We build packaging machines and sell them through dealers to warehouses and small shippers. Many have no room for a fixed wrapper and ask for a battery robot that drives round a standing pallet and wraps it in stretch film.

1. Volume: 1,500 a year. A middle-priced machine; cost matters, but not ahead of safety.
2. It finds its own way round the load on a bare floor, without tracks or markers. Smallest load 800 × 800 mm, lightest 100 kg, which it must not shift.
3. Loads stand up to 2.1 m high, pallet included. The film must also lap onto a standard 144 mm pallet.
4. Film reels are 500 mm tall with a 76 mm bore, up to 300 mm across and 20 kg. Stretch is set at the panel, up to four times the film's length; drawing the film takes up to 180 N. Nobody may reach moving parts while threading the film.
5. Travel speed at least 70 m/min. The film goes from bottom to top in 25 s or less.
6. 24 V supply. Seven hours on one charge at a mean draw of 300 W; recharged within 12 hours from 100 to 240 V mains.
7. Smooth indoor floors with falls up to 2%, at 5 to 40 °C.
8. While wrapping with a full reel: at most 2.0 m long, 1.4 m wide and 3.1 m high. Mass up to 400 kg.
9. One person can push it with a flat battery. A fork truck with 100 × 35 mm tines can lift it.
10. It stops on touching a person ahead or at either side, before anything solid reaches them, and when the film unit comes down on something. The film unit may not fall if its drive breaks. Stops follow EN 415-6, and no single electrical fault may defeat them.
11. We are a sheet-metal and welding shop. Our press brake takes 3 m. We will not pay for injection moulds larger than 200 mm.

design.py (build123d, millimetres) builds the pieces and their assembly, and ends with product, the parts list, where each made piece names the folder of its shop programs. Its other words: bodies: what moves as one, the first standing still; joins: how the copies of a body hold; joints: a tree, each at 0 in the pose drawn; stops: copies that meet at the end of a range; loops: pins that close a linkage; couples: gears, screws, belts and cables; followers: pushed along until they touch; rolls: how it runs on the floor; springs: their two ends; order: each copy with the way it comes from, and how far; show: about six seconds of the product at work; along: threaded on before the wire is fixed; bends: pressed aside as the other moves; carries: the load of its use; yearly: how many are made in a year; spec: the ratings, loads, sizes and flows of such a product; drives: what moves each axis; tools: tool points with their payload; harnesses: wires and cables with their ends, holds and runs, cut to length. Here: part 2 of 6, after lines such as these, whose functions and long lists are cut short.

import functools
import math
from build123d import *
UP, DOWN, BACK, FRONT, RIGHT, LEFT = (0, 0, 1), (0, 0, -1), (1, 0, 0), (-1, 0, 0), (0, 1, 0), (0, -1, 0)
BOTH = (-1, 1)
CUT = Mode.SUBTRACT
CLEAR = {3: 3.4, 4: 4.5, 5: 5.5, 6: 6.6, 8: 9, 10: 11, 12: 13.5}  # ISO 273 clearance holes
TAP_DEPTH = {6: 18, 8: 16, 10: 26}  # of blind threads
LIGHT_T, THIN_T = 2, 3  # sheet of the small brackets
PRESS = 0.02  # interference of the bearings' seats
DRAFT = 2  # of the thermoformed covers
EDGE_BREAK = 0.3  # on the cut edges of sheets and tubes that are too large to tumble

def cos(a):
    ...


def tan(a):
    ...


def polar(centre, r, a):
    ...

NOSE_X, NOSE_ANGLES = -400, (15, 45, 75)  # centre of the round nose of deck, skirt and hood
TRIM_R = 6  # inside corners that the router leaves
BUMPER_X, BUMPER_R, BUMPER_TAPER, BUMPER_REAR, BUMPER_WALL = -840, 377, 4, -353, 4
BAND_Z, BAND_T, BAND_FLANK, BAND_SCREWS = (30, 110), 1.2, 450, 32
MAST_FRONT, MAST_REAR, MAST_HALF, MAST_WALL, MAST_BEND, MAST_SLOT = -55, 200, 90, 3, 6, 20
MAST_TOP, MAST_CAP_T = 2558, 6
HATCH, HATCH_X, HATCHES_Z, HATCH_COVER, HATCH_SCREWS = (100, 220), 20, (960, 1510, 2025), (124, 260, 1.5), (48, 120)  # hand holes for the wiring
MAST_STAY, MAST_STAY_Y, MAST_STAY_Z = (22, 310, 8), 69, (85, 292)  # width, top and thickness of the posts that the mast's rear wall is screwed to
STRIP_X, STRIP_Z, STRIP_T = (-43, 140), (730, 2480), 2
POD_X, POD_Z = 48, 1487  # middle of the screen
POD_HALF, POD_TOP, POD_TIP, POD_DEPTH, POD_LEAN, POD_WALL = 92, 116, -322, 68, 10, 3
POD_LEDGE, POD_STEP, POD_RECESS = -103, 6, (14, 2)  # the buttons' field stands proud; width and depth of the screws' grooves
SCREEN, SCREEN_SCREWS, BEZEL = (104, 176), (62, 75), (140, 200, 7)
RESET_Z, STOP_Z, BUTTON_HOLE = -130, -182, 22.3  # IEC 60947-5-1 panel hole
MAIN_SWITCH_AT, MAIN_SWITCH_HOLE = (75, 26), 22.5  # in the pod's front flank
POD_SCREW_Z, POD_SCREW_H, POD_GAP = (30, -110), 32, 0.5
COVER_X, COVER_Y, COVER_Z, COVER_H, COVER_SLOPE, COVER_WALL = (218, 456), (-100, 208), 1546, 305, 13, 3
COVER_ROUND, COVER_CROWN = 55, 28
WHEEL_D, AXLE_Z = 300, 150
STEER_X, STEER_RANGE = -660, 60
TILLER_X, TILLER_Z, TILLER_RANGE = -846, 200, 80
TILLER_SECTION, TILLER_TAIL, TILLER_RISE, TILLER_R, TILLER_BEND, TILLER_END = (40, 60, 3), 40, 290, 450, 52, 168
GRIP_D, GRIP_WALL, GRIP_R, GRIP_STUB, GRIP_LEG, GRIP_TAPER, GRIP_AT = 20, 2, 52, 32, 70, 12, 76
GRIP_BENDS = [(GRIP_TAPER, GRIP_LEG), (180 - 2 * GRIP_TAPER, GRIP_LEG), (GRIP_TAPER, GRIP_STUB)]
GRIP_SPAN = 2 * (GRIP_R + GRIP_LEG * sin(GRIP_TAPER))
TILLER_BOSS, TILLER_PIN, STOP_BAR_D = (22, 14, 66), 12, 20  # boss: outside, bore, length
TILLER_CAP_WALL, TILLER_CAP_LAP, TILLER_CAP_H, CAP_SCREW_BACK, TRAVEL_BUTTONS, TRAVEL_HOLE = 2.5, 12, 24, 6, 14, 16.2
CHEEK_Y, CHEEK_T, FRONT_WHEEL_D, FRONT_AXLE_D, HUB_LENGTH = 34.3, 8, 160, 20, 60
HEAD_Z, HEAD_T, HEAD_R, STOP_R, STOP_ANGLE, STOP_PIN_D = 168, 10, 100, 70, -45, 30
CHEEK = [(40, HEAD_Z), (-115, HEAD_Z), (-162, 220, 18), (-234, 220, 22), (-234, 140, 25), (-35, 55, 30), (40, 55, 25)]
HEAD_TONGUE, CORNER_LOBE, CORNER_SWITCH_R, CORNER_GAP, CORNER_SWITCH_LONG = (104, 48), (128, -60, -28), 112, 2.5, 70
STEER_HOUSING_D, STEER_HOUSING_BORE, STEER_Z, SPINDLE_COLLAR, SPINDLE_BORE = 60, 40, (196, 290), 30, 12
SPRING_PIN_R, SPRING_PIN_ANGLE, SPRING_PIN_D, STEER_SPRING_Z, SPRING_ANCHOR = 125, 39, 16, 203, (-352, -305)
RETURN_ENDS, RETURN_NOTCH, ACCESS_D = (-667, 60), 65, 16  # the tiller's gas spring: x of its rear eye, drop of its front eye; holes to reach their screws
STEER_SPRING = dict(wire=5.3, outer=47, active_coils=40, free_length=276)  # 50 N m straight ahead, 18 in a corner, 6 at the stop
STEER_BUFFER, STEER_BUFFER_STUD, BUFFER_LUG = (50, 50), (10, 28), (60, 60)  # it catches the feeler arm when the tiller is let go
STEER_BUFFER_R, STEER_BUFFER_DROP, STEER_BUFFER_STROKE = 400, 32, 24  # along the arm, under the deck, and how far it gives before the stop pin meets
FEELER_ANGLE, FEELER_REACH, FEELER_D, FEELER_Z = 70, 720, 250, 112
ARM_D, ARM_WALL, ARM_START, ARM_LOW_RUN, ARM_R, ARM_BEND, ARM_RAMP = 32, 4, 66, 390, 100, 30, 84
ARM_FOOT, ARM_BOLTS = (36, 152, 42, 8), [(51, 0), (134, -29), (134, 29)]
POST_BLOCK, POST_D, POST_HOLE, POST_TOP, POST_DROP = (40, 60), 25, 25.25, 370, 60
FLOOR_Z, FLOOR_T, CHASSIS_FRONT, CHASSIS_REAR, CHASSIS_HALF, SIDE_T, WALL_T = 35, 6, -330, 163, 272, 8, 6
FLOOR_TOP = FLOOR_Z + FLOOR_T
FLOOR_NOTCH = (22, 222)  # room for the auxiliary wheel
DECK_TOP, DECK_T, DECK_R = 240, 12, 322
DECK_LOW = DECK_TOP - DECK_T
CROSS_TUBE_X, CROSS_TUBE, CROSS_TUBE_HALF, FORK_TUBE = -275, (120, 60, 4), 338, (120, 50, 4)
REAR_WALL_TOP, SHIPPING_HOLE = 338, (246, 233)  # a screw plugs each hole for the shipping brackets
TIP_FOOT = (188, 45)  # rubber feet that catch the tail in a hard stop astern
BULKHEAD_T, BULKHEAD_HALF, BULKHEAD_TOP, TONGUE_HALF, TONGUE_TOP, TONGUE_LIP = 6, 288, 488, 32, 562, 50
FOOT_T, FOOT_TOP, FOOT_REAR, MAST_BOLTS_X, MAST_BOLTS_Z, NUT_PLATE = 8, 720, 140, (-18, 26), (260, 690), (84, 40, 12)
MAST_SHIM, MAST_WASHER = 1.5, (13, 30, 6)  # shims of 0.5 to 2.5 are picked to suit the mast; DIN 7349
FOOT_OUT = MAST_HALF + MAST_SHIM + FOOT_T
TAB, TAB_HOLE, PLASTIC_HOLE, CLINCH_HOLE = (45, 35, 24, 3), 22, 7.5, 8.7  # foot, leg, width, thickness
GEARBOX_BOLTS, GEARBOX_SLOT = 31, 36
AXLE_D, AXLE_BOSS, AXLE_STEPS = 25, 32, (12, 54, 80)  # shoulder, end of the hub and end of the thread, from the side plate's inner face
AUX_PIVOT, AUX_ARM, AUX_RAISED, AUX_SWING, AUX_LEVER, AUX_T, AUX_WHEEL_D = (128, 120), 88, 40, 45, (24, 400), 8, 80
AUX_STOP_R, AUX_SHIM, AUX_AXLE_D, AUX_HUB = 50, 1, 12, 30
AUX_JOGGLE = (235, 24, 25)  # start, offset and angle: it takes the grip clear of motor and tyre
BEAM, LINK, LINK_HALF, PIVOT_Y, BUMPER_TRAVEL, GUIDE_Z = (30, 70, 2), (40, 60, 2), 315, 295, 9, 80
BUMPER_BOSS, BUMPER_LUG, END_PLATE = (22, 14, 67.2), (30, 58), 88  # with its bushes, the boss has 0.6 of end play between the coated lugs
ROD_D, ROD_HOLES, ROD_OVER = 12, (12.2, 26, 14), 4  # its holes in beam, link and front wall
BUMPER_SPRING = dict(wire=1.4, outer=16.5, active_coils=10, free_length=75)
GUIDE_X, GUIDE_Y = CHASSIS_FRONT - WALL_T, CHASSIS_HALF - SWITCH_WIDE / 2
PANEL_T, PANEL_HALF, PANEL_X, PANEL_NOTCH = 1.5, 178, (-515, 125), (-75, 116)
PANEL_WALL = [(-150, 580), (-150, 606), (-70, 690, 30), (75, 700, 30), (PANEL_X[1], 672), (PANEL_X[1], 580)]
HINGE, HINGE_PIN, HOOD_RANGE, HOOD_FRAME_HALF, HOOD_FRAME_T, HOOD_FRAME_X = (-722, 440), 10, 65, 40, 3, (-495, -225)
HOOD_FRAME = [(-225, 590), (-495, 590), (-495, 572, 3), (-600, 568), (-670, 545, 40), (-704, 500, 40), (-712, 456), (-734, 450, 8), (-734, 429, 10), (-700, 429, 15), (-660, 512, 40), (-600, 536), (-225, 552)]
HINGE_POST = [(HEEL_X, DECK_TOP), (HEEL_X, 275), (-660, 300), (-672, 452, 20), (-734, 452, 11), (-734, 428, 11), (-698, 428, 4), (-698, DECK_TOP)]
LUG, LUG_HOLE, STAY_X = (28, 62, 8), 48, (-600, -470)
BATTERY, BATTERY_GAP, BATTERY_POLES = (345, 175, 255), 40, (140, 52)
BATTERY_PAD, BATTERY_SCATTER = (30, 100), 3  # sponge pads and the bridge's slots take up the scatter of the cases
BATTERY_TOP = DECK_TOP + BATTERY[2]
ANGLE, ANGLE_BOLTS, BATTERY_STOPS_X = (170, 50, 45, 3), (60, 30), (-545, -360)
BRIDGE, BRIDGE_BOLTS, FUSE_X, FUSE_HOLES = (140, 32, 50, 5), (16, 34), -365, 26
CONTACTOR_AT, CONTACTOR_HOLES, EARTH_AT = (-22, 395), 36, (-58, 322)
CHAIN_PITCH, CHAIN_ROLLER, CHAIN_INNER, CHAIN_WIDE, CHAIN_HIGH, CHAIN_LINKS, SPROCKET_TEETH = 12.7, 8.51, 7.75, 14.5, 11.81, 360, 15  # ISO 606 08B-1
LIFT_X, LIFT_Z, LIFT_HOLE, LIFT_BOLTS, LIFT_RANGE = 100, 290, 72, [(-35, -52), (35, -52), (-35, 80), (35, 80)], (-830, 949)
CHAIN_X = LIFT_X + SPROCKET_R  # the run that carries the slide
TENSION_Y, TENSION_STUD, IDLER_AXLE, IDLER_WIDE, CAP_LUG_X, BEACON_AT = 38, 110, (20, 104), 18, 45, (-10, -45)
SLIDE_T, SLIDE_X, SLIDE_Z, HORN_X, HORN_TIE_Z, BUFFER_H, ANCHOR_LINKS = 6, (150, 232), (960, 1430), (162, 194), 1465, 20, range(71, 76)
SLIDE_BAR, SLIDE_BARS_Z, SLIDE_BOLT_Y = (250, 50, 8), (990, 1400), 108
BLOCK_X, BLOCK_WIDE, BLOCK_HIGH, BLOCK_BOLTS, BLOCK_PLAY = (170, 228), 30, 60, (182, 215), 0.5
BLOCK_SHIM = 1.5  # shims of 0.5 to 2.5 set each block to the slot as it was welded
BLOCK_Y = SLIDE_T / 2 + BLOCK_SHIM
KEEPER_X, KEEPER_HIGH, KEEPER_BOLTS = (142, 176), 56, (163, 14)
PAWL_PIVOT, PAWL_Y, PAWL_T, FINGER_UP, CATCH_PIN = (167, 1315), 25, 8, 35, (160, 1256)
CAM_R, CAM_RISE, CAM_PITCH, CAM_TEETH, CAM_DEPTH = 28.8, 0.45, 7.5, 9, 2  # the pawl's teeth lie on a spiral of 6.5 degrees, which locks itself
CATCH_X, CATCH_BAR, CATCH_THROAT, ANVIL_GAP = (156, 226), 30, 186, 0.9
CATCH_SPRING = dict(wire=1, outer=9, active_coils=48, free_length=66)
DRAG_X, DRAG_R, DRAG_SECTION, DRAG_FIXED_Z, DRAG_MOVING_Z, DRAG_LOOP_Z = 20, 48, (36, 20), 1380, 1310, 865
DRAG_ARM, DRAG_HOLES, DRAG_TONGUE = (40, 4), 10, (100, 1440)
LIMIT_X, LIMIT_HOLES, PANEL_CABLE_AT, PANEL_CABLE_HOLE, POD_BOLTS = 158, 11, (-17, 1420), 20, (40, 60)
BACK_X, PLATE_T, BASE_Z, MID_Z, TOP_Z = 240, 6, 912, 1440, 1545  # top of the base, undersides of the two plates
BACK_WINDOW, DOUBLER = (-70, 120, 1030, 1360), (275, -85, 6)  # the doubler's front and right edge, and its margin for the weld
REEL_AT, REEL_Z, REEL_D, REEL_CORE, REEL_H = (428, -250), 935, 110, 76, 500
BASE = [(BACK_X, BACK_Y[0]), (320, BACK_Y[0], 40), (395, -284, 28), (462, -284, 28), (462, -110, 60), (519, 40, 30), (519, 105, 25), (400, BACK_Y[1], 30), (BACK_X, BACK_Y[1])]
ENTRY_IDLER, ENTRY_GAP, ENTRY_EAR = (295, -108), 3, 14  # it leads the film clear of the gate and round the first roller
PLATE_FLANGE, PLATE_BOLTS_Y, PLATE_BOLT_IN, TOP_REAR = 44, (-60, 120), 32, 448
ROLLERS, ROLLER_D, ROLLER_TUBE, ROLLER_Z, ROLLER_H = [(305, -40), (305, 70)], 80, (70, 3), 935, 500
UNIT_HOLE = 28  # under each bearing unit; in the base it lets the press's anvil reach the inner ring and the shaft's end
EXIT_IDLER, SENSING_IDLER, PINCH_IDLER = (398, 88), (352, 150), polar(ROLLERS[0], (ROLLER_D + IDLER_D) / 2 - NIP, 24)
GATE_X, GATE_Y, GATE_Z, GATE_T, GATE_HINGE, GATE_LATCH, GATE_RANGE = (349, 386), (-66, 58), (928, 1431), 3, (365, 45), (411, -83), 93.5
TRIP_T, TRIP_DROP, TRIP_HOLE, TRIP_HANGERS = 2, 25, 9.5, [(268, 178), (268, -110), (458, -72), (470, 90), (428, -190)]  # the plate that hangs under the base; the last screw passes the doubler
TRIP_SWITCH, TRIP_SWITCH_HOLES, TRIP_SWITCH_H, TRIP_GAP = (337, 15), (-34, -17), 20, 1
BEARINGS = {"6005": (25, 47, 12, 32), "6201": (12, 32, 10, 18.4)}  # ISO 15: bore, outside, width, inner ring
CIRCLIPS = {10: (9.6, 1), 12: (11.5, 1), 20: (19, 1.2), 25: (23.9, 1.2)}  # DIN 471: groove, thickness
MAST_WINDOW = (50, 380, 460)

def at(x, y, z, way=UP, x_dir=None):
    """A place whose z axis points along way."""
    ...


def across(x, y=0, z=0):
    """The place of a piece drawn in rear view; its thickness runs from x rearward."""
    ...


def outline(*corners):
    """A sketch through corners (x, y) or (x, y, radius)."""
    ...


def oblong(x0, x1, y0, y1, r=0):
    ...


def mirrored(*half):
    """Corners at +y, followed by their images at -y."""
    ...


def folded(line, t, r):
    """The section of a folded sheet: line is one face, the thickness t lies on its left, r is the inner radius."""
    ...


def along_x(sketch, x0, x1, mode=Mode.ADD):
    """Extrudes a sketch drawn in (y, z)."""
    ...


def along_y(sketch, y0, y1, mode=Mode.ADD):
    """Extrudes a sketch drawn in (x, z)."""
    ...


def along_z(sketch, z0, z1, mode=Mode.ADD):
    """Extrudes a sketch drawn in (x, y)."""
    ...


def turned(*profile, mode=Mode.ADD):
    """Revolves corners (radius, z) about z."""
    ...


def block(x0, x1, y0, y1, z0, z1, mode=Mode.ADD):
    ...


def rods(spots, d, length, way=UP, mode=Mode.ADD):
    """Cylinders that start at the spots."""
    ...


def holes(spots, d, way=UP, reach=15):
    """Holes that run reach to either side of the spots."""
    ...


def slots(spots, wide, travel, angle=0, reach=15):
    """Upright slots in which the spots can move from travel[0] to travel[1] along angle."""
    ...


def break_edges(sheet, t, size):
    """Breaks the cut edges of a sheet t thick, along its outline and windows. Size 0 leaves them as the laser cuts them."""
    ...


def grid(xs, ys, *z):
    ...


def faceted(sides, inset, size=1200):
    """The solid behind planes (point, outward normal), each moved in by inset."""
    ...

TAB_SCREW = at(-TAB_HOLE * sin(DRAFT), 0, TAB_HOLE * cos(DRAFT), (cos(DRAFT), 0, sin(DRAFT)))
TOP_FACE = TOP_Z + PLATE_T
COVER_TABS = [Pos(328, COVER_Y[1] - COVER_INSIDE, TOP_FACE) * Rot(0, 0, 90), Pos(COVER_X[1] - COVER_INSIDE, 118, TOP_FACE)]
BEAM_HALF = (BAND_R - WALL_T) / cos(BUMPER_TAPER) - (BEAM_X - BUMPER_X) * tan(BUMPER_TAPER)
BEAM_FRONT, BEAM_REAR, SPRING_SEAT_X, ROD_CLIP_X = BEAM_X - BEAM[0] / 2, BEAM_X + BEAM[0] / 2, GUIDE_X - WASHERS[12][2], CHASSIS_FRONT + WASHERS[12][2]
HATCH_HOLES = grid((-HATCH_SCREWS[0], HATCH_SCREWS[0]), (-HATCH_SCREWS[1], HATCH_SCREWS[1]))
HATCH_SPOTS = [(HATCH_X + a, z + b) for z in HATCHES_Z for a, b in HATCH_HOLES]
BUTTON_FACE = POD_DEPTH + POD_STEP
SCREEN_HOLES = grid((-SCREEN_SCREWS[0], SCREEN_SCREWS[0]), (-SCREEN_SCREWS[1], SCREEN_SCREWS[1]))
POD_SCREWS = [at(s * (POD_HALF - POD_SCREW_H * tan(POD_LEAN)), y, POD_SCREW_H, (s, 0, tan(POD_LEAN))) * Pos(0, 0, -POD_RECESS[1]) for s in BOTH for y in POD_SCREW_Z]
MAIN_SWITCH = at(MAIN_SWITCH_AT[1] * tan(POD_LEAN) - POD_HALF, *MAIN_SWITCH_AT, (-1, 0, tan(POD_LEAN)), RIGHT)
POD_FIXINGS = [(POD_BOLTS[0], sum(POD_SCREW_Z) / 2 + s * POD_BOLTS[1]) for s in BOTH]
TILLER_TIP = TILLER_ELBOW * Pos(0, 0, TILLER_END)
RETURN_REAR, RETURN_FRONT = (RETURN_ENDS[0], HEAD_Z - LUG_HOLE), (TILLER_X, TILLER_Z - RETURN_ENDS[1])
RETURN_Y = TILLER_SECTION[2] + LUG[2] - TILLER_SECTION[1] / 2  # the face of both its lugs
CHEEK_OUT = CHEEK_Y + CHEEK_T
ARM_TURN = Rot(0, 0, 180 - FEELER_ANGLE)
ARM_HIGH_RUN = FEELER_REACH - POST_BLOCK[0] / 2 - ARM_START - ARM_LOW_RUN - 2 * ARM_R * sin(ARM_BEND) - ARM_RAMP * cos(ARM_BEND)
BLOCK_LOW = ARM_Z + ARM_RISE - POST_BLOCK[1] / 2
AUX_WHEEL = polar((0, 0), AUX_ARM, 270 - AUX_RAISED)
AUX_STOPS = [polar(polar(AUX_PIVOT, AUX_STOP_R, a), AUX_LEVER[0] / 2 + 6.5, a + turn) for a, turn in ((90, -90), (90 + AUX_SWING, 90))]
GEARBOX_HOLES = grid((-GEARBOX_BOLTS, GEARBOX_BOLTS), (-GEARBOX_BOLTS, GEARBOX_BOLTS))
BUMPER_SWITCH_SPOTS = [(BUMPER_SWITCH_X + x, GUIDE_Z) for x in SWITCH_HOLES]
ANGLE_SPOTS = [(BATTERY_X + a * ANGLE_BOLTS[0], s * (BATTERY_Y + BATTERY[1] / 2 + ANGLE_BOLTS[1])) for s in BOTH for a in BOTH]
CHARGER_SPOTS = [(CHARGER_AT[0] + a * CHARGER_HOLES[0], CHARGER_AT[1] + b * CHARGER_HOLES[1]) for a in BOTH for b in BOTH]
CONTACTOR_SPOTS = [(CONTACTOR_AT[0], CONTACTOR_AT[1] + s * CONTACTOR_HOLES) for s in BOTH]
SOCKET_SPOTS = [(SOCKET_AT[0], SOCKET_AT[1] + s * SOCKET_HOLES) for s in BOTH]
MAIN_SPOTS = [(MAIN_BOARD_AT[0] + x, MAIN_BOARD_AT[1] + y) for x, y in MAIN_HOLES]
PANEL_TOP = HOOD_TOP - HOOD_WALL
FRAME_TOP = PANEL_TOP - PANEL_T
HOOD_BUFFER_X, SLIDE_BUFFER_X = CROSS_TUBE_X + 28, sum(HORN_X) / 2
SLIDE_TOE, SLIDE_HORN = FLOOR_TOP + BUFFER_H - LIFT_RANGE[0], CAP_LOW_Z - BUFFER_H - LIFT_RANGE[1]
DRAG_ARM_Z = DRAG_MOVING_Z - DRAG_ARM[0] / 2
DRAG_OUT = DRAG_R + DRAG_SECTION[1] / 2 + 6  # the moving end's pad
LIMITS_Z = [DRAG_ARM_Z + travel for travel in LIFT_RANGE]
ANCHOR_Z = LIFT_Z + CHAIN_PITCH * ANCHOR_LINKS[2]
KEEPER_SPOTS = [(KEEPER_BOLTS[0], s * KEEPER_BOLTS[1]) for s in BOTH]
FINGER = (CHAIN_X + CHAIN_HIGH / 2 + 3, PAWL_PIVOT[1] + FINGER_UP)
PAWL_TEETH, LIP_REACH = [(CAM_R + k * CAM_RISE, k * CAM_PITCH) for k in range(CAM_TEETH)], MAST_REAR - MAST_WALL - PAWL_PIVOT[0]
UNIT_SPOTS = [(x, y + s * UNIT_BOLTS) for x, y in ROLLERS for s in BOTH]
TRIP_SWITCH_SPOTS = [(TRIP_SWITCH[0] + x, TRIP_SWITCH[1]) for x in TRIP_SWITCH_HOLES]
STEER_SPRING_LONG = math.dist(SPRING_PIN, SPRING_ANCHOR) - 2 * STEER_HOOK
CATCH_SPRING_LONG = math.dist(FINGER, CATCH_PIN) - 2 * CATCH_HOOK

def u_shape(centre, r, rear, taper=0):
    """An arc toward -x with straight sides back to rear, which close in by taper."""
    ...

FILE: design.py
def pod_form(depth, top, inset):
    """On the mast strip: y up the mast, z out from it. top: a point of its upper side, and the normal there."""
    lean = tan(POD_LEAN)
    sides = [((0, 0, depth), UP), top, ((0, 0, -30), DOWN)]
    sides += [((s * POD_HALF, 0, 0), (s, 0, lean)) for s in BOTH] + [((0, POD_TIP, 0), (s, -1, 0.9)) for s in BOTH]
    with BuildPart() as form:
        faceted(sides, inset)
        fillet([e for e in form.edges() if 0 < e.center().Z < depth - 20], 16 - inset)
        fillet(form.faces().sort_by(Axis.Z)[-1].edges(), 9 - inset)
    return form.part


@functools.cache
def pod_body(inset):
    wide, deep = POD_RECESS
    half = wide / 2 + inset * tan(22.5)
    recess = outline(*mirrored((-deep - inset, half), (10, half + deep + inset + 10)))
    with BuildPart() as body:
        add(pod_form(BUTTON_FACE, ((0, POD_LEDGE, POD_DEPTH), (0, 1, 1)), inset))
        add(pod_form(POD_DEPTH, ((0, POD_TOP, 0), (0, 1, tan(4))), inset))
        for s, y in grid(BOTH, POD_SCREW_Z):
            extrude(Plane((s * POD_HALF, y, 0), x_dir=(s, 0, tan(POD_LEAN)), z_dir=(-s * tan(POD_LEAN), 0, 1)) * recess, amount=2 * POD_DEPTH, both=True, mode=CUT)
    return body.part


def make_panel_pod():
    with BuildPart() as pod:
        add(pod_body(0))
        add(pod_body(POD_WALL), mode=CUT)
        split(bisect_by=Plane.XY.offset(POD_GAP))
        along_z(oblong(-SCREEN[0] / 2, SCREEN[0] / 2, -SCREEN[1] / 2, SCREEN[1] / 2, TRIM_R), 40, 80, CUT)
        holes([(0, RESET_Z, BUTTON_FACE), (0, STOP_Z, BUTTON_FACE)], BUTTON_HOLE)
        holes([(*p, POD_DEPTH) for p in SCREEN_HOLES], CLEAR[4], reach=5)
        holes(POD_SCREWS, CLEAR[5])
        holes([MAIN_SWITCH], MAIN_SWITCH_HOLE)
    return pod.part


@functools.cache
def cover_body(inset):
    """From its rim up."""
    lean = tan(DRAFT)
    sides = [((0, 0, COVER_H), UP), ((0, 0, -30), DOWN), ((COVER_X[0], 0, 0), (-1, 0, lean)), ((COVER_X[1], 0, 0), (1, 0, lean)),
             ((0, COVER_Y[0], 0), (0, -1, tan(COVER_SLOPE))), ((0, COVER_Y[1], 0), (0, 1, lean))]
    with BuildPart() as body:
        faceted(sides, inset)
        fillet([e for e in body.edges() if 0 < e.center().Z < COVER_H - 20], COVER_ROUND - inset)
        fillet(body.faces().sort_by(Axis.Z)[-1].edges(), COVER_CROWN - inset)
    return body.part


def make_carriage_cover():
    with BuildPart() as cover:
        add(cover_body(0))
        add(cover_body(COVER_WALL), mode=CUT)
        split(bisect_by=Plane.XY)
        holes([Pos(0, 0, -COVER_Z) * p * TAB_SCREW for p in COVER_TABS], PLASTIC_HOLE)
    return cover.part


# ======== Tiller, about its hinge
def make_tiller_tube():
    deep, wide, wall = TILLER_SECTION
    with BuildPart() as tube:
        with BuildLine(Plane.XZ) as path:
            Line((0, -TILLER_TAIL), (0, TILLER_RISE))
            arc = CenterArc((TILLER_R, TILLER_RISE), TILLER_R, 180, -TILLER_BEND)
            PolarLine(arc @ 1, TILLER_END, 90 - TILLER_BEND)
        with BuildSketch(Plane.XY.offset(-TILLER_TAIL)):
            RectangleRounded(deep, wide, 2 * wall)
            RectangleRounded(deep - 2 * wall, wide - 2 * wall, wall, mode=CUT)
        sweep(path=path.line)
        holes([(0, 0, 0)], TILLER_BOSS[0], RIGHT, wide)
        holes([TILLER_TIP * at(0, 0, -CAP_SCREW_BACK, RIGHT)], 3, reach=wide)
    return tube.part


def make_grip_half():
    """In the loop's plane: x away from the tiller."""
    with BuildPart() as grip:
        with BuildLine() as path:
            run = Line((0, -GRIP_SPAN / 2), (GRIP_STUB, -GRIP_SPAN / 2))
            for turn, length in GRIP_BENDS:
                arc = JernArc(run @ 1, run % 1, GRIP_R, turn)
                run = Line(arc @ 1, arc @ 1 + (arc % 1) * length)
        with BuildSketch(Plane((0, -GRIP_SPAN / 2, 0), z_dir=BACK)):
            Circle(GRIP_D / 2)
            Circle(GRIP_D / 2 - GRIP_WALL, mode=CUT)
        sweep(path=path.line)
    return grip.part


def make_tiller_boss():
    d, bore, length = TILLER_BOSS
    with BuildPart() as boss:
        turned(*sleeve(d, bore, length))
    return boss.part


def sleeve(d, bore, length, lead=0.5):
    """The profile of a plain tube with lead-ins."""
    a, b = bore / 2, d / 2
    return [(a + lead, 0), (b - lead, 0), (b, lead), (b, length - lead), (b - lead, length), (a + lead, length), (a, length - lead), (a, lead)]


def groove(d, z, shaft=None):
    """The corners of a circlip's groove that starts at z and rises."""
    root, thick = CIRCLIPS[d]
    r = (shaft or d) / 2
    return [(r, z), (root / 2, z), (root / 2, z + thick + 0.1), (r, z + thick + 0.1)]


def clipped_pin(d, half, over=4):
    """The profile of a pin with a circlip outside each end of -half to half."""
    r, end = d / 2, half + over
    upper = [*groove(d, half), (r, end - 0.8), (r - 0.8, end), (0, end)]
    return [(x, -z) for x, z in reversed(upper)] + upper


def make_tiller_pin():
    with BuildPart() as pin:
        turned(*clipped_pin(TILLER_PIN, CHEEK_OUT + 0.5))
    return pin.part


def tiller_cap_body(inset):
    deep, wide, wall = TILLER_SECTION
    grow = TILLER_CAP_WALL + 0.3 - inset
    with BuildPart() as body:
        with BuildSketch(Plane.XY.offset(-TILLER_CAP_LAP)):
            RectangleRounded(deep + 2 * grow, wide + 2 * grow, 2 * wall + grow)
        extrude(amount=TILLER_CAP_LAP + TILLER_CAP_H - inset, taper=1)
        fillet(body.edges().group_by(Axis.Z)[-1], 4 - inset)
    return body.part


def make_tiller_cap():
    with BuildPart() as cap:
        add(tiller_cap_body(0))
        add(tiller_cap_body(TILLER_CAP_WALL), mode=CUT)
        holes([(0, s * TRAVEL_BUTTONS, TILLER_CAP_H) for s in BOTH], TRAVEL_HOLE)
        holes([(0, 0, -CAP_SCREW_BACK)], CLEAR[3], RIGHT, 50)
    return cap.part


# ======== Steering head and feeler, about the steering axis
def make_steering_plate():
    reach, start, end = CORNER_LOBE
    with BuildPart() as plate:
        with BuildSketch():
            Circle(HEAD_R)
            add(oblong(-HEAD_TONGUE[0], 0, -HEAD_TONGUE[1], HEAD_TONGUE[1], 5))
            add(ARM_TURN * oblong(0, ARM_FOOT[1], -ARM_FOOT[2], ARM_FOOT[2], 10))
            add(Rot(0, 0, SPRING_PIN_ANGLE) * oblong(0, SPRING_PIN_R + 20, -20, 20, 18))
            add(outline((0, 0), *[(*polar((0, 0), reach, a), 8) for a in (start, (start + end) / 2, end)]))
            add(oblong(-2 * HEAD_R, -RETURN_NOTCH, RETURN_Y - 4, RETURN_Y + 18, 6), mode=CUT)
            swing = STEER_RANGE - math.degrees(1 / STOP_R)
            SlotArc(Edge.make_circle(STOP_R, start_angle=STOP_ANGLE - swing, end_angle=STOP_ANGLE + swing), STOP_PIN_D + 2, mode=CUT)
        extrude(amount=HEAD_T)
        holes([(0, 0)], BEARINGS["6005"][0] + 0.3)
        holes([ARM_TURN * Pos(*p) for p in ARM_BOLTS], 8)
    return plate.part


def make_steering_cheek():
    with BuildPart() as cheek:
        along_z(outline(*CHEEK), 0, CHEEK_T)
        holes([(0, FRONT_WHEEL_D / 2)], FRONT_AXLE_D + 0.3)
        holes([(TILLER_X - STEER_X, TILLER_Z)], TILLER_PIN + 0.3)
        holes([(x - STEER_X, z) for x, z in (RETURN_REAR, RETURN_FRONT)], ACCESS_D)
    return cheek.part


def bar(d, length, tapped=0):
    """A sawn length of round bar, tapped at both ends if asked."""
    with BuildPart() as cut:
        rods([(0, 0)], d, length)
        if tapped:
            holes([(0, 0, 0), (0, 0, length)], tapped, reach=TAP_DEPTH[tapped])
    return cut.part


def make_tiller_stop_bar():
    return bar(STOP_BAR_D, 2 * CHEEK_Y)


def make_steering_stop_pin():
    return bar(STOP_PIN_D, DECK_LOW - HEAD_Z - 2)


def make_buffer_lug():
    wide, high = BUFFER_LUG
    with BuildPart() as lug:
        along_z(outline((-wide / 2, 0), (wide / 2, 0), (wide / 2, high, 20), (-wide / 2, high, 20)), 0, DECK_T)
        holes([(0, STEER_BUFFER_DROP)], STEER_BUFFER_STUD[0])
    return lug.part


def make_spring_anchor():
    r, mid = SPRING_PIN_D / 2, DECK_LOW - STEER_SPRING_Z
    with BuildPart() as pin:
        turned((0, 0), (r, 0), (r, mid - 3), (r - 2, mid - 3), (r - 2, mid + 3), (r, mid + 3), (r, mid + 9), (r - 1, mid + 10), (0, mid + 10))  # the hook lies in the groove
    return pin.part


def make_steering_spindle():
    r, low, high = BEARINGS["6005"][0] / 2, STEER_Z[0] - HEAD_Z, STEER_Z[1] - HEAD_Z
    with BuildPart() as spindle:
        turned((SPINDLE_BORE / 2, 0), (r - 1, 0), (r, 1), (r, HEAD_T), (SPINDLE_COLLAR / 2, HEAD_T), (SPINDLE_COLLAR / 2, low), (r, low), *groove(25, high + 0.2), (r, high + 5), (r - 1, high + 6), (SPINDLE_BORE / 2, high + 6))
    return spindle.part


def seated_tube(d, bore, length, outer, wide):
    """The profile of a tube with a bearing's seat in each end."""
    seat = (outer - PRESS) / 2
    lower = [(bore / 2, wide), (seat, wide), (seat, 0.5), (seat + 0.5, 0), (d / 2 - 0.5, 0), (d / 2, 0.5)]
    return lower + [(r, length - z) for r, z in reversed(lower)]


def make_steering_housing():
    with BuildPart() as housing:
        turned(*seated_tube(STEER_HOUSING_D, STEER_HOUSING_BORE, STEER_Z[1] - STEER_Z[0], *BEARINGS["6005"][1:3]))
    return housing.part


def make_front_axle():
    with BuildPart() as axle:
        turned(*clipped_pin(FRONT_AXLE_D, CHEEK_OUT + HUB_LENGTH + 0.4))
    return axle.part


def coil(spring, length):
    with BuildPart() as body:
        rods([(0, 0)], spring["outer"], length)
        rods([(0, 0)], spring["outer"] - 2 * spring["wire"], length, mode=CUT)
    return body.part


def make_steering_spring():
    return coil(STEER_SPRING, STEER_SPRING_LONG)


def make_feeler_foot():
    start, end, half, t = ARM_FOOT
    with BuildPart() as foot:
        along_z(outline(*mirrored((start, 20, 6), (110, half, 20), (end, half, 10))), 0, t)
        holes(ARM_BOLTS, CLEAR[8])
    return foot.part


def make_feeler_arm():
    with BuildPart() as arm:
        with BuildLine() as path:
            run = Line((0, 0), (ARM_LOW_RUN, 0))
            for turn, length in ((ARM_BEND, ARM_RAMP), (-ARM_BEND, ARM_HIGH_RUN)):
                arc = JernArc(run @ 1, run % 1, ARM_R, turn)
                run = Line(arc @ 1, arc @ 1 + (arc % 1) * length)
        with BuildSketch(Plane.YZ):
            Circle(ARM_D / 2)
            Circle(ARM_D / 2 - ARM_WALL, mode=CUT)
        sweep(path=path.line)
    return arm.part


def make_feeler_block():
    wide, high = POST_BLOCK
    with BuildPart() as clamp:
        block(-wide / 2, wide / 2, -wide / 2, wide / 2, 0, high)
        rods([(0, 0)], POST_HOLE, high, mode=CUT)
        rods([(0, 0, high / 2)], 8, wide, BACK, CUT)
    return clamp.part


def make_feeler_post():
    r, top = POST_D / 2, POST_TOP - FEELER_Z
    with BuildPart() as post:
        turned((0, -5), (9.2, -5), (10, -4.2), *groove(20, -1.5), (10, HUB_LENGTH), (r, HUB_LENGTH),
               *groove(25, BLOCK_LOW + POST_BLOCK[1] + POST_DROP - FEELER_Z), (r, top - 1), (r - 1, top), (0, top))
    return post.part


# ======== Chassis weldment
def make_floor_plate(edge=EDGE_BREAK):
    with BuildPart() as floor:
        along_z(outline(*mirrored((CHASSIS_FRONT, CHASSIS_HALF), (FLOOR_NOTCH[0], CHASSIS_HALF), (*FLOOR_NOTCH, 5), (MAST_REAR + 5, FLOOR_NOTCH[1], 5))), 0, FLOOR_T)
        holes([(SLIDE_BUFFER_X, 0), *mirrored(TIP_FOOT)], 6)
        break_edges(floor, FLOOR_T, edge)
    return floor.part


def side_blank():
    along_z(outline((CHASSIS_FRONT, FLOOR_Z), (CHASSIS_REAR, FLOOR_Z, 20), (CHASSIS_REAR, DECK_LOW), (CHASSIS_FRONT, DECK_LOW)), 0, SIDE_T)
    holes(BUMPER_SWITCH_SPOTS, CLEAR[4])


def make_left_side_plate(edge=EDGE_BREAK):
    with BuildPart() as plate:
        side_blank()
        holes([(0, AXLE_Z)], GEARBOX_SLOT)  # the gearbox drops in from above
        block(-GEARBOX_SLOT / 2, GEARBOX_SLOT / 2, AXLE_Z, DECK_TOP, 0, SIDE_T, CUT)
        holes([(x, AXLE_Z + z) for x, z in GEARBOX_HOLES], CLEAR[8])
        holes([AUX_PIVOT, *AUX_STOPS], 8)
        break_edges(plate, SIDE_T, edge)
    return plate.part


def make_right_side_plate(edge=EDGE_BREAK):
    with BuildPart() as plate:
        side_blank()
        holes([(0, AXLE_Z)], AXLE_BOSS + 0.3)
        break_edges(plate, SIDE_T, edge)
    return plate.part


def make_stub_axle():
    shoulder, hub, end = AXLE_STEPS
    with BuildPart() as axle:
        turned((0, -8), (AXLE_BOSS / 2 - 1, -8), (AXLE_BOSS / 2, -7), (AXLE_BOSS / 2, shoulder), (AXLE_D / 2, shoulder), (AXLE_D / 2, hub - 5), (AXLE_D / 2 - 1, hub - 4), (6.5, hub - 4), (6.5, hub), (8, hub), (8, end - 1.5), (6.5, end), (0, end))
        holes([(0, 0, end)], 8, reach=TAP_DEPTH[8])
    return axle.part


def make_front_wall(edge=EDGE_BREAK):
    with BuildPart() as wall:
        along_z(oblong(-CHASSIS_HALF - SIDE_T, CHASSIS_HALF + SIDE_T, FLOOR_Z, DECK_LOW), 0, WALL_T)
        holes([(s * GUIDE_Y, GUIDE_Z) for s in BOTH], ROD_HOLES[2])
        break_edges(wall, WALL_T, edge)
    return wall.part


def make_rear_wall():
    inner, low = FOOT_OUT - 5, FLOOR_TOP + FORK_TUBE[1]
    with BuildPart() as wall:
        along_z(outline((inner, low), (CHASSIS_HALF, low), (CHASSIS_HALF, REAR_WALL_TOP, 15), (inner, REAR_WALL_TOP)), 0, WALL_T)
        holes([SHIPPING_HOLE], 8)
    return wall.part


def make_deck(edge=EDGE_BREAK):
    with BuildPart() as deck:
        along_z(u_shape(NOSE_X, DECK_R, CROSS_TUBE_X + CROSS_TUBE[0]), 0, DECK_T)
        holes([(STEER_X, 0)], STEER_HOUSING_D + 0.3)
        holes([(STEER_X, -CORNER_SWITCH_R)], 12)
        holes(ANGLE_SPOTS, 6)
        break_edges(deck, DECK_T, edge)
    return deck.part


def box_tube(size, length):
    wide, high, wall = size
    with BuildPart() as tube:
        along_x(oblong(-wide / 2, wide / 2, -high / 2, high / 2, 2 * wall), 0, length)
        along_x(oblong(wall - wide / 2, wide / 2 - wall, wall - high / 2, high / 2 - wall, wall), 0, length, CUT)
    return tube.part


def fork_entry(size, length):
    """A box tube whose two mouths are deburred."""
    with BuildPart() as tube:
        add(box_tube(size, length))
        ends = tube.edges().group_by(Axis.X)
        chamfer(ends[0] + ends[-1], EDGE_BREAK)
    return tube.part


def make_fork_tube():
    return fork_entry(FORK_TUBE, MAST_REAR - CHASSIS_FRONT)


def make_cross_tube():
    return fork_entry(CROSS_TUBE, 2 * CROSS_TUBE_HALF)


def make_bulkhead(edge=EDGE_BREAK):
    """Its rear face at x = 0. The tongue's lip carries the hood's buffer."""
    t = BULKHEAD_T
    half = [(BULKHEAD_HALF, DECK_TOP), (BULKHEAD_HALF, BULKHEAD_TOP, 15), (TONGUE_HALF, BULKHEAD_TOP, 10), (TONGUE_HALF, TONGUE_TOP + 1)]
    with BuildPart() as wall:
        along_y(folded([(TONGUE_LIP - t, TONGUE_TOP), (-t, TONGUE_TOP), (-t, DECK_TOP)], t, t), -BULKHEAD_HALF, BULKHEAD_HALF)
        along_x(outline(*half, *[(-c[0], *c[1:]) for c in reversed(half)]), -10, 60, Mode.INTERSECT)
        for spots, d in (([*CHARGER_SPOTS, *CONTACTOR_SPOTS, EARTH_AT], 5), (MAIN_SPOTS + SOCKET_SPOTS, 3), ([(s * BRIDGE_BOLTS[0], BATTERY_TOP + BRIDGE_BOLTS[1]) for s in BOTH], 6)):
            holes([(0, y, z) for y, z in spots], d, BACK)
        holes([(HOOD_BUFFER_X - CROSS_TUBE_X, 0, TONGUE_TOP)], 6)
        break_edges(wall, t, edge)
    return wall.part


def make_mast_foot(edge=EDGE_BREAK):
    rear = CHASSIS_REAR - WALL_T
    with BuildPart() as foot:
        along_z(outline((MAST_FRONT, FLOOR_TOP), (rear, FLOOR_TOP), (rear, 400, 20), (FOOT_REAR, 430, 20), (FOOT_REAR, FOOT_TOP, 10), (MAST_FRONT, FOOT_TOP, 10)), 0, FOOT_T)
        holes(grid(MAST_BOLTS_X, MAST_BOLTS_Z), CLEAR[12])
        holes([(LIFT_X, LIFT_Z)], LIFT_HOLE)
        holes([(LIFT_X + x, LIFT_Z + z) for x, z in LIFT_BOLTS], 8)
        break_edges(foot, FOOT_T, edge)
    return foot.part


def make_mast_stay():
    wide, top, t = MAST_STAY
    with BuildPart() as stay:
        along_z(outline((-wide / 2, FLOOR_TOP), (wide / 2, FLOOR_TOP), (wide / 2, top, 8), (-wide / 2, top, 8)), 0, t)
        holes([(0, z) for z in MAST_STAY_Z], 8)
    return stay.part


def make_hinge_post():
    with BuildPart() as post:
        along_z(outline(*HINGE_POST), 0, WALL_T)  # its heel is the batteries' front stop
        holes([HINGE], HINGE_PIN + 0.3)
    return post.part


def make_lug():
    return tapped_lug(6)


def make_return_lug():
    return tapped_lug(5)


def tapped_lug(d):
    wide, high, t = LUG
    with BuildPart() as lug:
        along_z(outline((-wide / 2, 0), (wide / 2, 0), (wide / 2, high, 10), (-wide / 2, high, 10)), 0, t)
        holes([(0, LUG_HOLE)], d)
    return lug.part


def make_cover_tab():
    foot, leg, wide, t = TAB
    with BuildPart() as tab:
        along_y(folded([(-foot, 0), (0, 0), polar((0, 0), leg, 90 + DRAFT)], t, t), -wide / 2, wide / 2)
        holes([TAB_SCREW], CLINCH_HOLE)
    return tab.part


def make_auxiliary_lever(edge=EDGE_BREAK):
    (wide, length), (start, offset, angle) = AUX_LEVER, AUX_JOGGLE
    with BuildSketch() as flank:
        SlotCenterPoint((0, length / 2), (0, length), wide)
        SlotCenterPoint((AUX_WHEEL[0] / 2, AUX_WHEEL[1] / 2), AUX_WHEEL, wide + 10)
    with BuildPart() as lever:
        along_x(folded([(-length, 0), (start, 0), (start + offset / tan(angle), offset), (length + wide, offset)], AUX_T, AUX_T), -length, length)
        along_z(flank.sketch, 0, offset + AUX_T, Mode.INTERSECT)
        holes([(0, 0)], 10.3)
        holes([AUX_WHEEL], AUX_AXLE_D + 0.3)
        break_edges(lever, AUX_T, edge)
    return lever.part


def make_auxiliary_axle():
    """Plug welded from the lever's far side."""
    r, end = AUX_AXLE_D / 2, AUX_HUB + 4
    with BuildPart() as axle:
        turned((0, 3 - AUX_T), (r, 3 - AUX_T), *groove(AUX_AXLE_D, AUX_HUB + 0.3), (r, end - 0.8), (r - 0.8, end), (0, end))
    return axle.part


def make_battery_angle():
    length, foot, leg, t = ANGLE
    with BuildPart() as angle:
        along_x(folded([(0, leg), (0, 0), (foot, 0)], t, t), -length / 2, length / 2)
        with BuildSketch():
            with Locations(*[(s * ANGLE_BOLTS[0], ANGLE_BOLTS[1]) for s in BOTH]):
                SlotOverall(18, CLEAR[6], rotation=90)
        extrude(amount=t, mode=CUT)
    return angle.part


def make_battery_stop():
    half = BATTERY_GAP / 2 - 0.2
    with BuildPart() as stop:
        along_z(outline((-half, 0), (half, 0), (half, ANGLE[2], 8), (-half, ANGLE[2], 8)), 0, WALL_T)
    return stop.part


def make_battery_bridge():
    foot, half, leg, t = BRIDGE
    with BuildPart() as bridge:
        along_y(folded([(-foot, 0), (0, 0), (0, leg)], t, t), -half, half)
        slots([across(0, s * BRIDGE_BOLTS[0], BRIDGE_BOLTS[1]) for s in BOTH], CLEAR[6], (-BATTERY_SCATTER, BATTERY_SCATTER), 90)
        holes([(FUSE_X - CROSS_TUBE_X + BULKHEAD_T + s * FUSE_HOLES, 0) for s in BOTH], 5)
    return bridge.part


# ======== Bumper's beam and link, each drawn along x from its middle, with y toward the nose
def make_bumper_beam():
    with BuildPart() as beam:
        with Locations((-BUMPER_R, 0)):
            add(box_tube(BEAM, 2 * BUMPER_R))
        for s in BOTH:
            split(bisect_by=Plane((s * BEAM_HALF, 0, 0), z_dir=(s, -tan(BUMPER_TAPER), 0)), keep=Keep.BOTTOM)
        holes([(s * GUIDE_Y, 0) for s in BOTH], ROD_HOLES[0], RIGHT, BEAM[0])
    return beam.part


def make_bumper_link():
    with BuildPart() as link:
        with Locations((-LINK_HALF, 0)):
            add(box_tube(LINK, 2 * LINK_HALF))
        holes([(s * PIVOT_Y, 0) for s in BOTH], BUMPER_BOSS[0] + 0.25, reach=LINK[1])
        holes([(s * GUIDE_Y, 0) for s in BOTH], ROD_HOLES[1], RIGHT, LINK[0])
    return link.part


def make_bumper_end_plate():
    with BuildPart() as plate:
        along_z(oblong(-END_PLATE / 2, END_PLATE / 2, 1 - BEAM[1] / 2, BEAM[1] / 2 - 1, 8), 0, WALL_T)
        holes([(s * BAND_SCREWS, 0) for s in BOTH], 6)
    return plate.part


def make_bumper_lug():
    half, length = BUMPER_LUG[0] / 2, BUMPER_LUG[1]
    with BuildPart() as lug:
        along_z(outline(*mirrored((-half, half, 12), (length, half))), 0, WALL_T)
        holes([(0, 0)], CLEAR[6])
    return lug.part


def make_bumper_boss():
    with BuildPart() as boss:
        turned(*sleeve(*BUMPER_BOSS))
    return boss.part


def make_bumper_pin():
    return bar(ROD_D, BEAM[1], 6)


def make_bumper_rod():
    r, clip = ROD_D / 2, ROD_CLIP_X - BEAM_FRONT
    with BuildPart() as rod:
        turned((0, 0), (r, 0), *groove(ROD_D, clip), (r, clip + ROD_OVER - 0.8), (r - 0.8, clip + ROD_OVER), (0, clip + ROD_OVER))
    return rod.part


def make_bumper_spring():
    return coil(BUMPER_SPRING, SPRING_SEAT_X - BEAM_REAR)


# ======== Hood's panel, frame and pin
def make_hood_panel(edge=EDGE_BREAK):
    """The blue inner skin, bonded under the hood's opening; its walls close the wings."""
    low, (front, rear), wall_x = PANEL_TOP - PANEL_T, PANEL_X, PANEL_WALL[0][0]
    with BuildPart() as panel:
        along_x(folded([(-PANEL_HALF, 720), (-PANEL_HALF, low), (PANEL_HALF, low), (PANEL_HALF, 720)], PANEL_T, PANEL_T), wall_x, rear)
        along_y(outline(*PANEL_WALL), -200, 200, Mode.INTERSECT)
        along_z(outline(*mirrored((front, 158, 140), (-330, 158), (-230, PANEL_HALF - 6), (wall_x, PANEL_HALF - 6))), low, PANEL_TOP)
        along_z(oblong(PANEL_NOTCH[0], 300, -PANEL_NOTCH[1], PANEL_NOTCH[1], 15), 500, 600, CUT)
        break_edges(panel, PANEL_T, edge)
    return panel.part


def make_hood_frame(edge=EDGE_BREAK):
    half, t = HOOD_FRAME_HALF, HOOD_FRAME_T
    with BuildPart() as frame:
        along_x(folded([(half, 420), (half, FRAME_TOP), (-half, FRAME_TOP), (-half, 420)], t, t), -750, HOOD_FRAME_X[1])
        along_y(outline(*HOOD_FRAME), -half, half, Mode.INTERSECT)
        holes([(HINGE[0], 0, HINGE[1])], HINGE_PIN + 0.3, RIGHT, 50)
        break_edges(frame, t, edge)
    return frame.part


def make_hood_pin():
    with BuildPart() as pin:
        turned(*clipped_pin(HINGE_PIN, HOOD_FRAME_HALF + 1 + WALL_T))
    return pin.part


# ======== Mast: two folded halves with a welded seam in front, as a brake can't close the tube
# while the seam is welded, both lips are clamped on one gauge bar, which sets the slot's width and keeps them in one plane
def mast_half(s):
    line = [(MAST_REAR, s * MAST_SLOT), (MAST_REAR, s * MAST_HALF), (MAST_FRONT, s * MAST_HALF), (MAST_FRONT, 0)]
    along_z(folded(line[::s], MAST_WALL, MAST_BEND), FLOOR_TOP, MAST_TOP - MAST_CAP_T)
    wall_holes(s, grid(MAST_BOLTS_X, MAST_BOLTS_Z), CLEAR[12])
    wall_holes(s, [(CAP_LUG_X, MAST_TOP - MAST_CAP_T - LUG_HOLE)], CLEAR[6])
    holes([(MAST_REAR, s * MAST_STAY_Y, z) for z in MAST_STAY_Z], CLEAR[8] + 1, BACK)


def wall_holes(s, spots, d):
    holes([(x, s * MAST_HALF, z) for x, z in spots], d, RIGHT)


def make_left_mast_half(edge=EDGE_BREAK):
    with BuildPart() as half:
        mast_half(-1)
        wall_holes(-1, [(LIMIT_X + s * LIMIT_HOLES, z) for z in LIMITS_Z for s in BOTH], CLEAR[4])
        wall_holes(-1, [PANEL_CABLE_AT], PANEL_CABLE_HOLE)
        wall_holes(-1, [(POD_X + x, POD_Z + z) for x, z in POD_FIXINGS], CLINCH_HOLE)
        break_edges(half, MAST_WALL, edge)
    return half.part

def make_right_mast_half(edge=EDGE_BREAK):
    with BuildPart() as half:
        mast_half(1)
        wall_holes(1, [(LIFT_X, LIFT_Z)], LIFT_HOLE + 4)
        wall_holes(1, [(LIFT_X + x, LIFT_Z + z) for x, z in LIFT_BOLTS], CLEAR[10])  # room for the bolts' tips
        wall_holes(1, [(DRAG_X + s * DRAG_HOLES, DRAG_FIXED_Z - DRAG_ARM[0] / 2) for s in BOTH], CLEAR[5])
        along_x(oblong(-10, MAST_WINDOW[0], *MAST_WINDOW[1:], 9), MAST_FRONT - 1, MAST_FRONT + 5, CUT)  # the cables' way in
        for z in HATCHES_Z:
            along_y(oblong(HATCH_X - HATCH[0] / 2, HATCH_X + HATCH[0] / 2, z - HATCH[1] / 2, z + HATCH[1] / 2, 30), MAST_HALF - 5, MAST_HALF + 1, CUT)
        wall_holes(1, HATCH_SPOTS, 4)
        break_edges(half, MAST_WALL, edge)
    return half.part


def make_hatch_cover(edge=EDGE_BREAK):
    wide, high, t = HATCH_COVER
    with BuildPart() as cover:
        along_z(oblong(-wide / 2, wide / 2, -high / 2, high / 2, 10), 0, t)
        holes(HATCH_HOLES, CLEAR[4] + 0.5)
        break_edges(cover, t, edge)
    return cover.part


def bolt_plate(t, d):
    wide, high, _ = NUT_PLATE
    middle = sum(MAST_BOLTS_X) / 2
    with BuildPart() as plate:
        along_z(oblong(middle - wide / 2, middle + wide / 2, -high / 2, high / 2, 5), 0, t)
        holes([(x, 0) for x in MAST_BOLTS_X], d)
    return plate.part


def make_nut_plate():
    return bolt_plate(NUT_PLATE[2], 12)


def make_mast_shim():
    return bolt_plate(MAST_SHIM, CLEAR[12] + 1)


def make_mast_cap():
    with BuildPart() as cap:
        along_z(oblong(MAST_FRONT, MAST_REAR, -MAST_HALF, MAST_HALF, MAST_BEND + MAST_WALL), 0, MAST_CAP_T)
        holes([(LIFT_X, s * TENSION_Y) for s in BOTH], CLEAR[8])
        holes([BEACON_AT], 20)
        holes([(SLIDE_BUFFER_X, 0)], 6)
    return cap.part


def make_mast_strip():
    with BuildPart() as strip:
        along_z(oblong(*STRIP_X, *STRIP_Z, 3), 0, STRIP_T)
        holes([PANEL_CABLE_AT], PANEL_CABLE_HOLE + 10)
        holes([(POD_X + x, POD_Z + z) for x, z in POD_FIXINGS], PLASTIC_HOLE)
    return strip.part


def make_idler_axle():
    d, length = IDLER_AXLE
    with BuildPart() as axle:
        turned(*clipped_pin(d, IDLER_WIDE / 2 + 0.1, (length - IDLER_WIDE) / 2 - 0.1))
        holes([(0, 0, s * TENSION_Y) for s in BOTH], 8, RIGHT)
    return axle.part


def make_pod_bracket():
    half = POD_HALF - (POD_WALL + POD_RECESS[1]) / cos(POD_LEAN)
    tip = polar((half, 0), POD_SCREW_H + 12, 90 + POD_LEAN)
    with BuildPart() as bracket:
        along_y(folded([(-tip[0], tip[1]), (-half, 0), (half, 0), tip], LIGHT_T, LIGHT_T), POD_SCREW_Z[1] - 12, POD_SCREW_Z[0] + 12)
        holes(POD_SCREWS, CLEAR[5])
        holes(POD_FIXINGS, CLEAR[6])
        holes([(PANEL_CABLE_AT[0] - POD_X, PANEL_CABLE_AT[1] - POD_Z)], PANEL_CABLE_HOLE + 2)
    return bracket.part


# ======== Slide and fall catch
def make_slide_web(edge=EDGE_BREAK):
    (front, rear), (low, high) = SLIDE_X, SLIDE_Z
    first, last = [LIFT_Z + CHAIN_PITCH * k for k in (ANCHOR_LINKS[0], ANCHOR_LINKS[-1])]
    tip, root = CHAIN_X - 3, CHAIN_X + 7
    with BuildPart() as web:
        along_z(outline((front, SLIDE_TOE), (HORN_X[1], SLIDE_TOE), (rear, low), (rear, high), (HORN_X[1], high, 5), (HORN_X[1], SLIDE_HORN, 3), (HORN_X[0], SLIDE_HORN, 3), (front, high),
                        (front, last + 8), (root, last), (tip, last), (tip, first), (root, first), (front, first - 8)), 0, SLIDE_T)
        with BuildSketch():  # its teeth sit between the chain's rollers
            with Locations(*[(CHAIN_X - 5, LIFT_Z + CHAIN_PITCH * k) for k in ANCHOR_LINKS]):
                SlotCenterToCenter(10, 8.7)
            with Locations(*[(SLIDE_BUFFER_X, HORN_TIE_Z + s * 7) for s in BOTH]):  # a bridge for the cable's tie
                SlotOverall(12, 6.5)
        extrude(amount=SLIDE_T, mode=CUT)
        holes(grid(BLOCK_BOLTS, SLIDE_BARS_Z), CLEAR[6])
        holes([(x, ANCHOR_Z + z) for x, z in KEEPER_SPOTS] + [CATCH_PIN], 6)
        holes([PAWL_PIVOT], 8)
        break_edges(web, SLIDE_T, edge)
    return web.part


def make_slide_bar():
    length, high, t = SLIDE_BAR
    with BuildPart() as cross:
        along_z(oblong(-length / 2, length / 2, -high / 2, high / 2, 6), 0, t)
        holes([(s * SLIDE_BOLT_Y, 0) for s in BOTH], CLEAR[8])
    return cross.part


def make_drag_arm():
    high, t = DRAG_ARM
    with BuildPart() as arm:
        along_z(folded([(LIMIT_X + 24, -SLIDE_T / 2), (LIMIT_X + 24, -DRAG_OUT), (DRAG_X - 20, -DRAG_OUT)], t, t), -high / 2, high / 2)  # it is the limit switches' flag too
        x, z = DRAG_TONGUE  # it holds the cable clear of the lift chain
        along_y(outline((x - 14, 0), (x + 14, 0), (x + 14, z - DRAG_ARM_Z + 14, 5), (x - 14, z - DRAG_ARM_Z + 14, 5)), -DRAG_OUT - t, -DRAG_OUT)
        holes([(DRAG_X + s * DRAG_HOLES, -DRAG_OUT, 0) for s in BOTH], CLEAR[5], RIGHT)
    return arm.part


def make_guide_block():
    """It lies on its shim at z = 0, and its groove straddles a lip of the mast's slot."""
    with BuildPart() as guide:
        block(*BLOCK_X, -BLOCK_HIGH / 2, BLOCK_HIGH / 2, 0, BLOCK_WIDE)
        block(MAST_REAR - MAST_WALL - BLOCK_PLAY, MAST_REAR + BLOCK_PLAY, -BLOCK_HIGH, BLOCK_HIGH, MAST_SLOT - BLOCK_Y - BLOCK_PLAY, BLOCK_WIDE, CUT)
        holes([(x, 0) for x in BLOCK_BOLTS], CLEAR[6], reach=BLOCK_WIDE)
    return guide.part


def make_guide_shim():
    with BuildPart() as shim:
        along_z(oblong(*BLOCK_X, -BLOCK_HIGH / 2, BLOCK_HIGH / 2, 3), 0, BLOCK_SHIM)
        holes([(x, 0) for x in BLOCK_BOLTS], PLASTIC_HOLE)
    return shim.part


def make_keeper_spacer():
    with BuildPart() as spacer:
        along_z(oblong(*KEEPER_X, -KEEPER_HIGH / 2, KEEPER_HIGH / 2, 3), 0, SLIDE_T)
        holes(KEEPER_SPOTS, CLEAR[6])
    return spacer.part


def make_chain_keeper():
    x, y = CHAIN_X - CHAIN_HIGH / 2 - 0.5, 1.5 * SLIDE_T
    with BuildPart() as keeper:
        along_z(folded([(x, -y - 2), (x, y), (KEEPER_X[1], y)], THIN_T, THIN_T), -KEEPER_HIGH / 2, KEEPER_HIGH / 2)
        holes([(a, y, z) for a, z in KEEPER_SPOTS], CLEAR[6], RIGHT)
    return keeper.part


def make_catch_block():
    """It lies on the web at z = 0. The pawl turns on its step and clamps the mast's lip against its anvil."""
    with BuildPart() as jaw:
        block(*CATCH_X, -CATCH_BAR / 2, CATCH_BAR / 2, 0, CATCH_BAR)
        block(CATCH_X[0], MAST_REAR, -CATCH_BAR, CATCH_BAR, PAWL_Y - SLIDE_T / 2 - 0.5, CATCH_BAR, CUT)
        block(CATCH_THROAT, MAST_REAR + ANVIL_GAP, -CATCH_BAR, CATCH_BAR, MAST_SLOT - SLIDE_T / 2 - 1, CATCH_BAR, CUT)
        holes([(PAWL_PIVOT[0], 0)], 10, reach=CATCH_BAR)
    return jaw.part


def make_catch_pawl():
    finger = (FINGER[0] - PAWL_PIVOT[0], FINGER_UP)
    teeth = [corner for r, a in PAWL_TEETH for corner in ((r, a), (r - CAM_DEPTH, a + CAM_PITCH / 2))]
    with BuildPart() as pawl:
        with BuildSketch():
            Circle(14)
            SlotCenterPoint((finger[0] / 2, finger[1] / 2), finger, 20)
            add(outline(*[polar((0, 0), r, -a) for r, a in ((12, -80), (CAM_R - 2 * CAM_DEPTH, -CAM_PITCH), *teeth, (12, 140))]))
        extrude(amount=PAWL_T)
        holes([(0, 0)], 10.3)
        holes([finger], 6)
    return pawl.part


def make_catch_spring():
    return coil(CATCH_SPRING, CATCH_SPRING_LONG)


# ======== Film carriage
def make_carriage_frame(edge=EDGE_BREAK):
    t, low = PLATE_T, BASE_Z - PLATE_T
    with BuildPart() as frame:
        along_y(folded([(BACK_X, TOP_Z - 5), (BACK_X, low), (560, low)], t, 10), -300, 300)
        along_z(outline(*BASE), low, TOP_Z, Mode.INTERSECT)
        holes([(BACK_X, s * SLIDE_BOLT_Y, z) for s in BOTH for z in SLIDE_BARS_Z], CLEAR[8], BACK)
        along_x(oblong(*BACK_WINDOW, 30), BACK_X, BACK_X + t, CUT)
        holes([(BACK_X, y, z) for y in PLATE_BOLTS_Y for z in (MID_Z + PLATE_BOLT_IN, TOP_FACE - PLATE_BOLT_IN)], CLEAR[6], BACK)
        for spots, d in ((ROLLERS, UNIT_HOLE), (UNIT_SPOTS + TRIP_HANGERS, 6), ([ENTRY_IDLER, EXIT_IDLER, SENSING_IDLER, GATE_HINGE], CLEAR[6]), ([GATE_LATCH], 5.5), ([REEL_AT, TRIP_SWITCH], CLEAR[10]), (TRIP_SWITCH_SPOTS, 4)):
            holes([(*p, BASE_Z) for p in spots], d)
        break_edges(frame, t, edge)
    return frame.part


def make_reel_arm_doubler():
    front, right, margin = DOUBLER
    with BuildPart() as doubler:
        with BuildSketch():
            add(outline(*BASE))
            offset(amount=-margin)
            add(oblong(front, 600, -400, right, 10), mode=Mode.INTERSECT)
        extrude(amount=PLATE_T)
        holes([REEL_AT], CLEAR[10])
        holes(TRIP_HANGERS[4:], CLEAR[8])
        holes([ENTRY_IDLER], CLEAR[6])
    return doubler.part
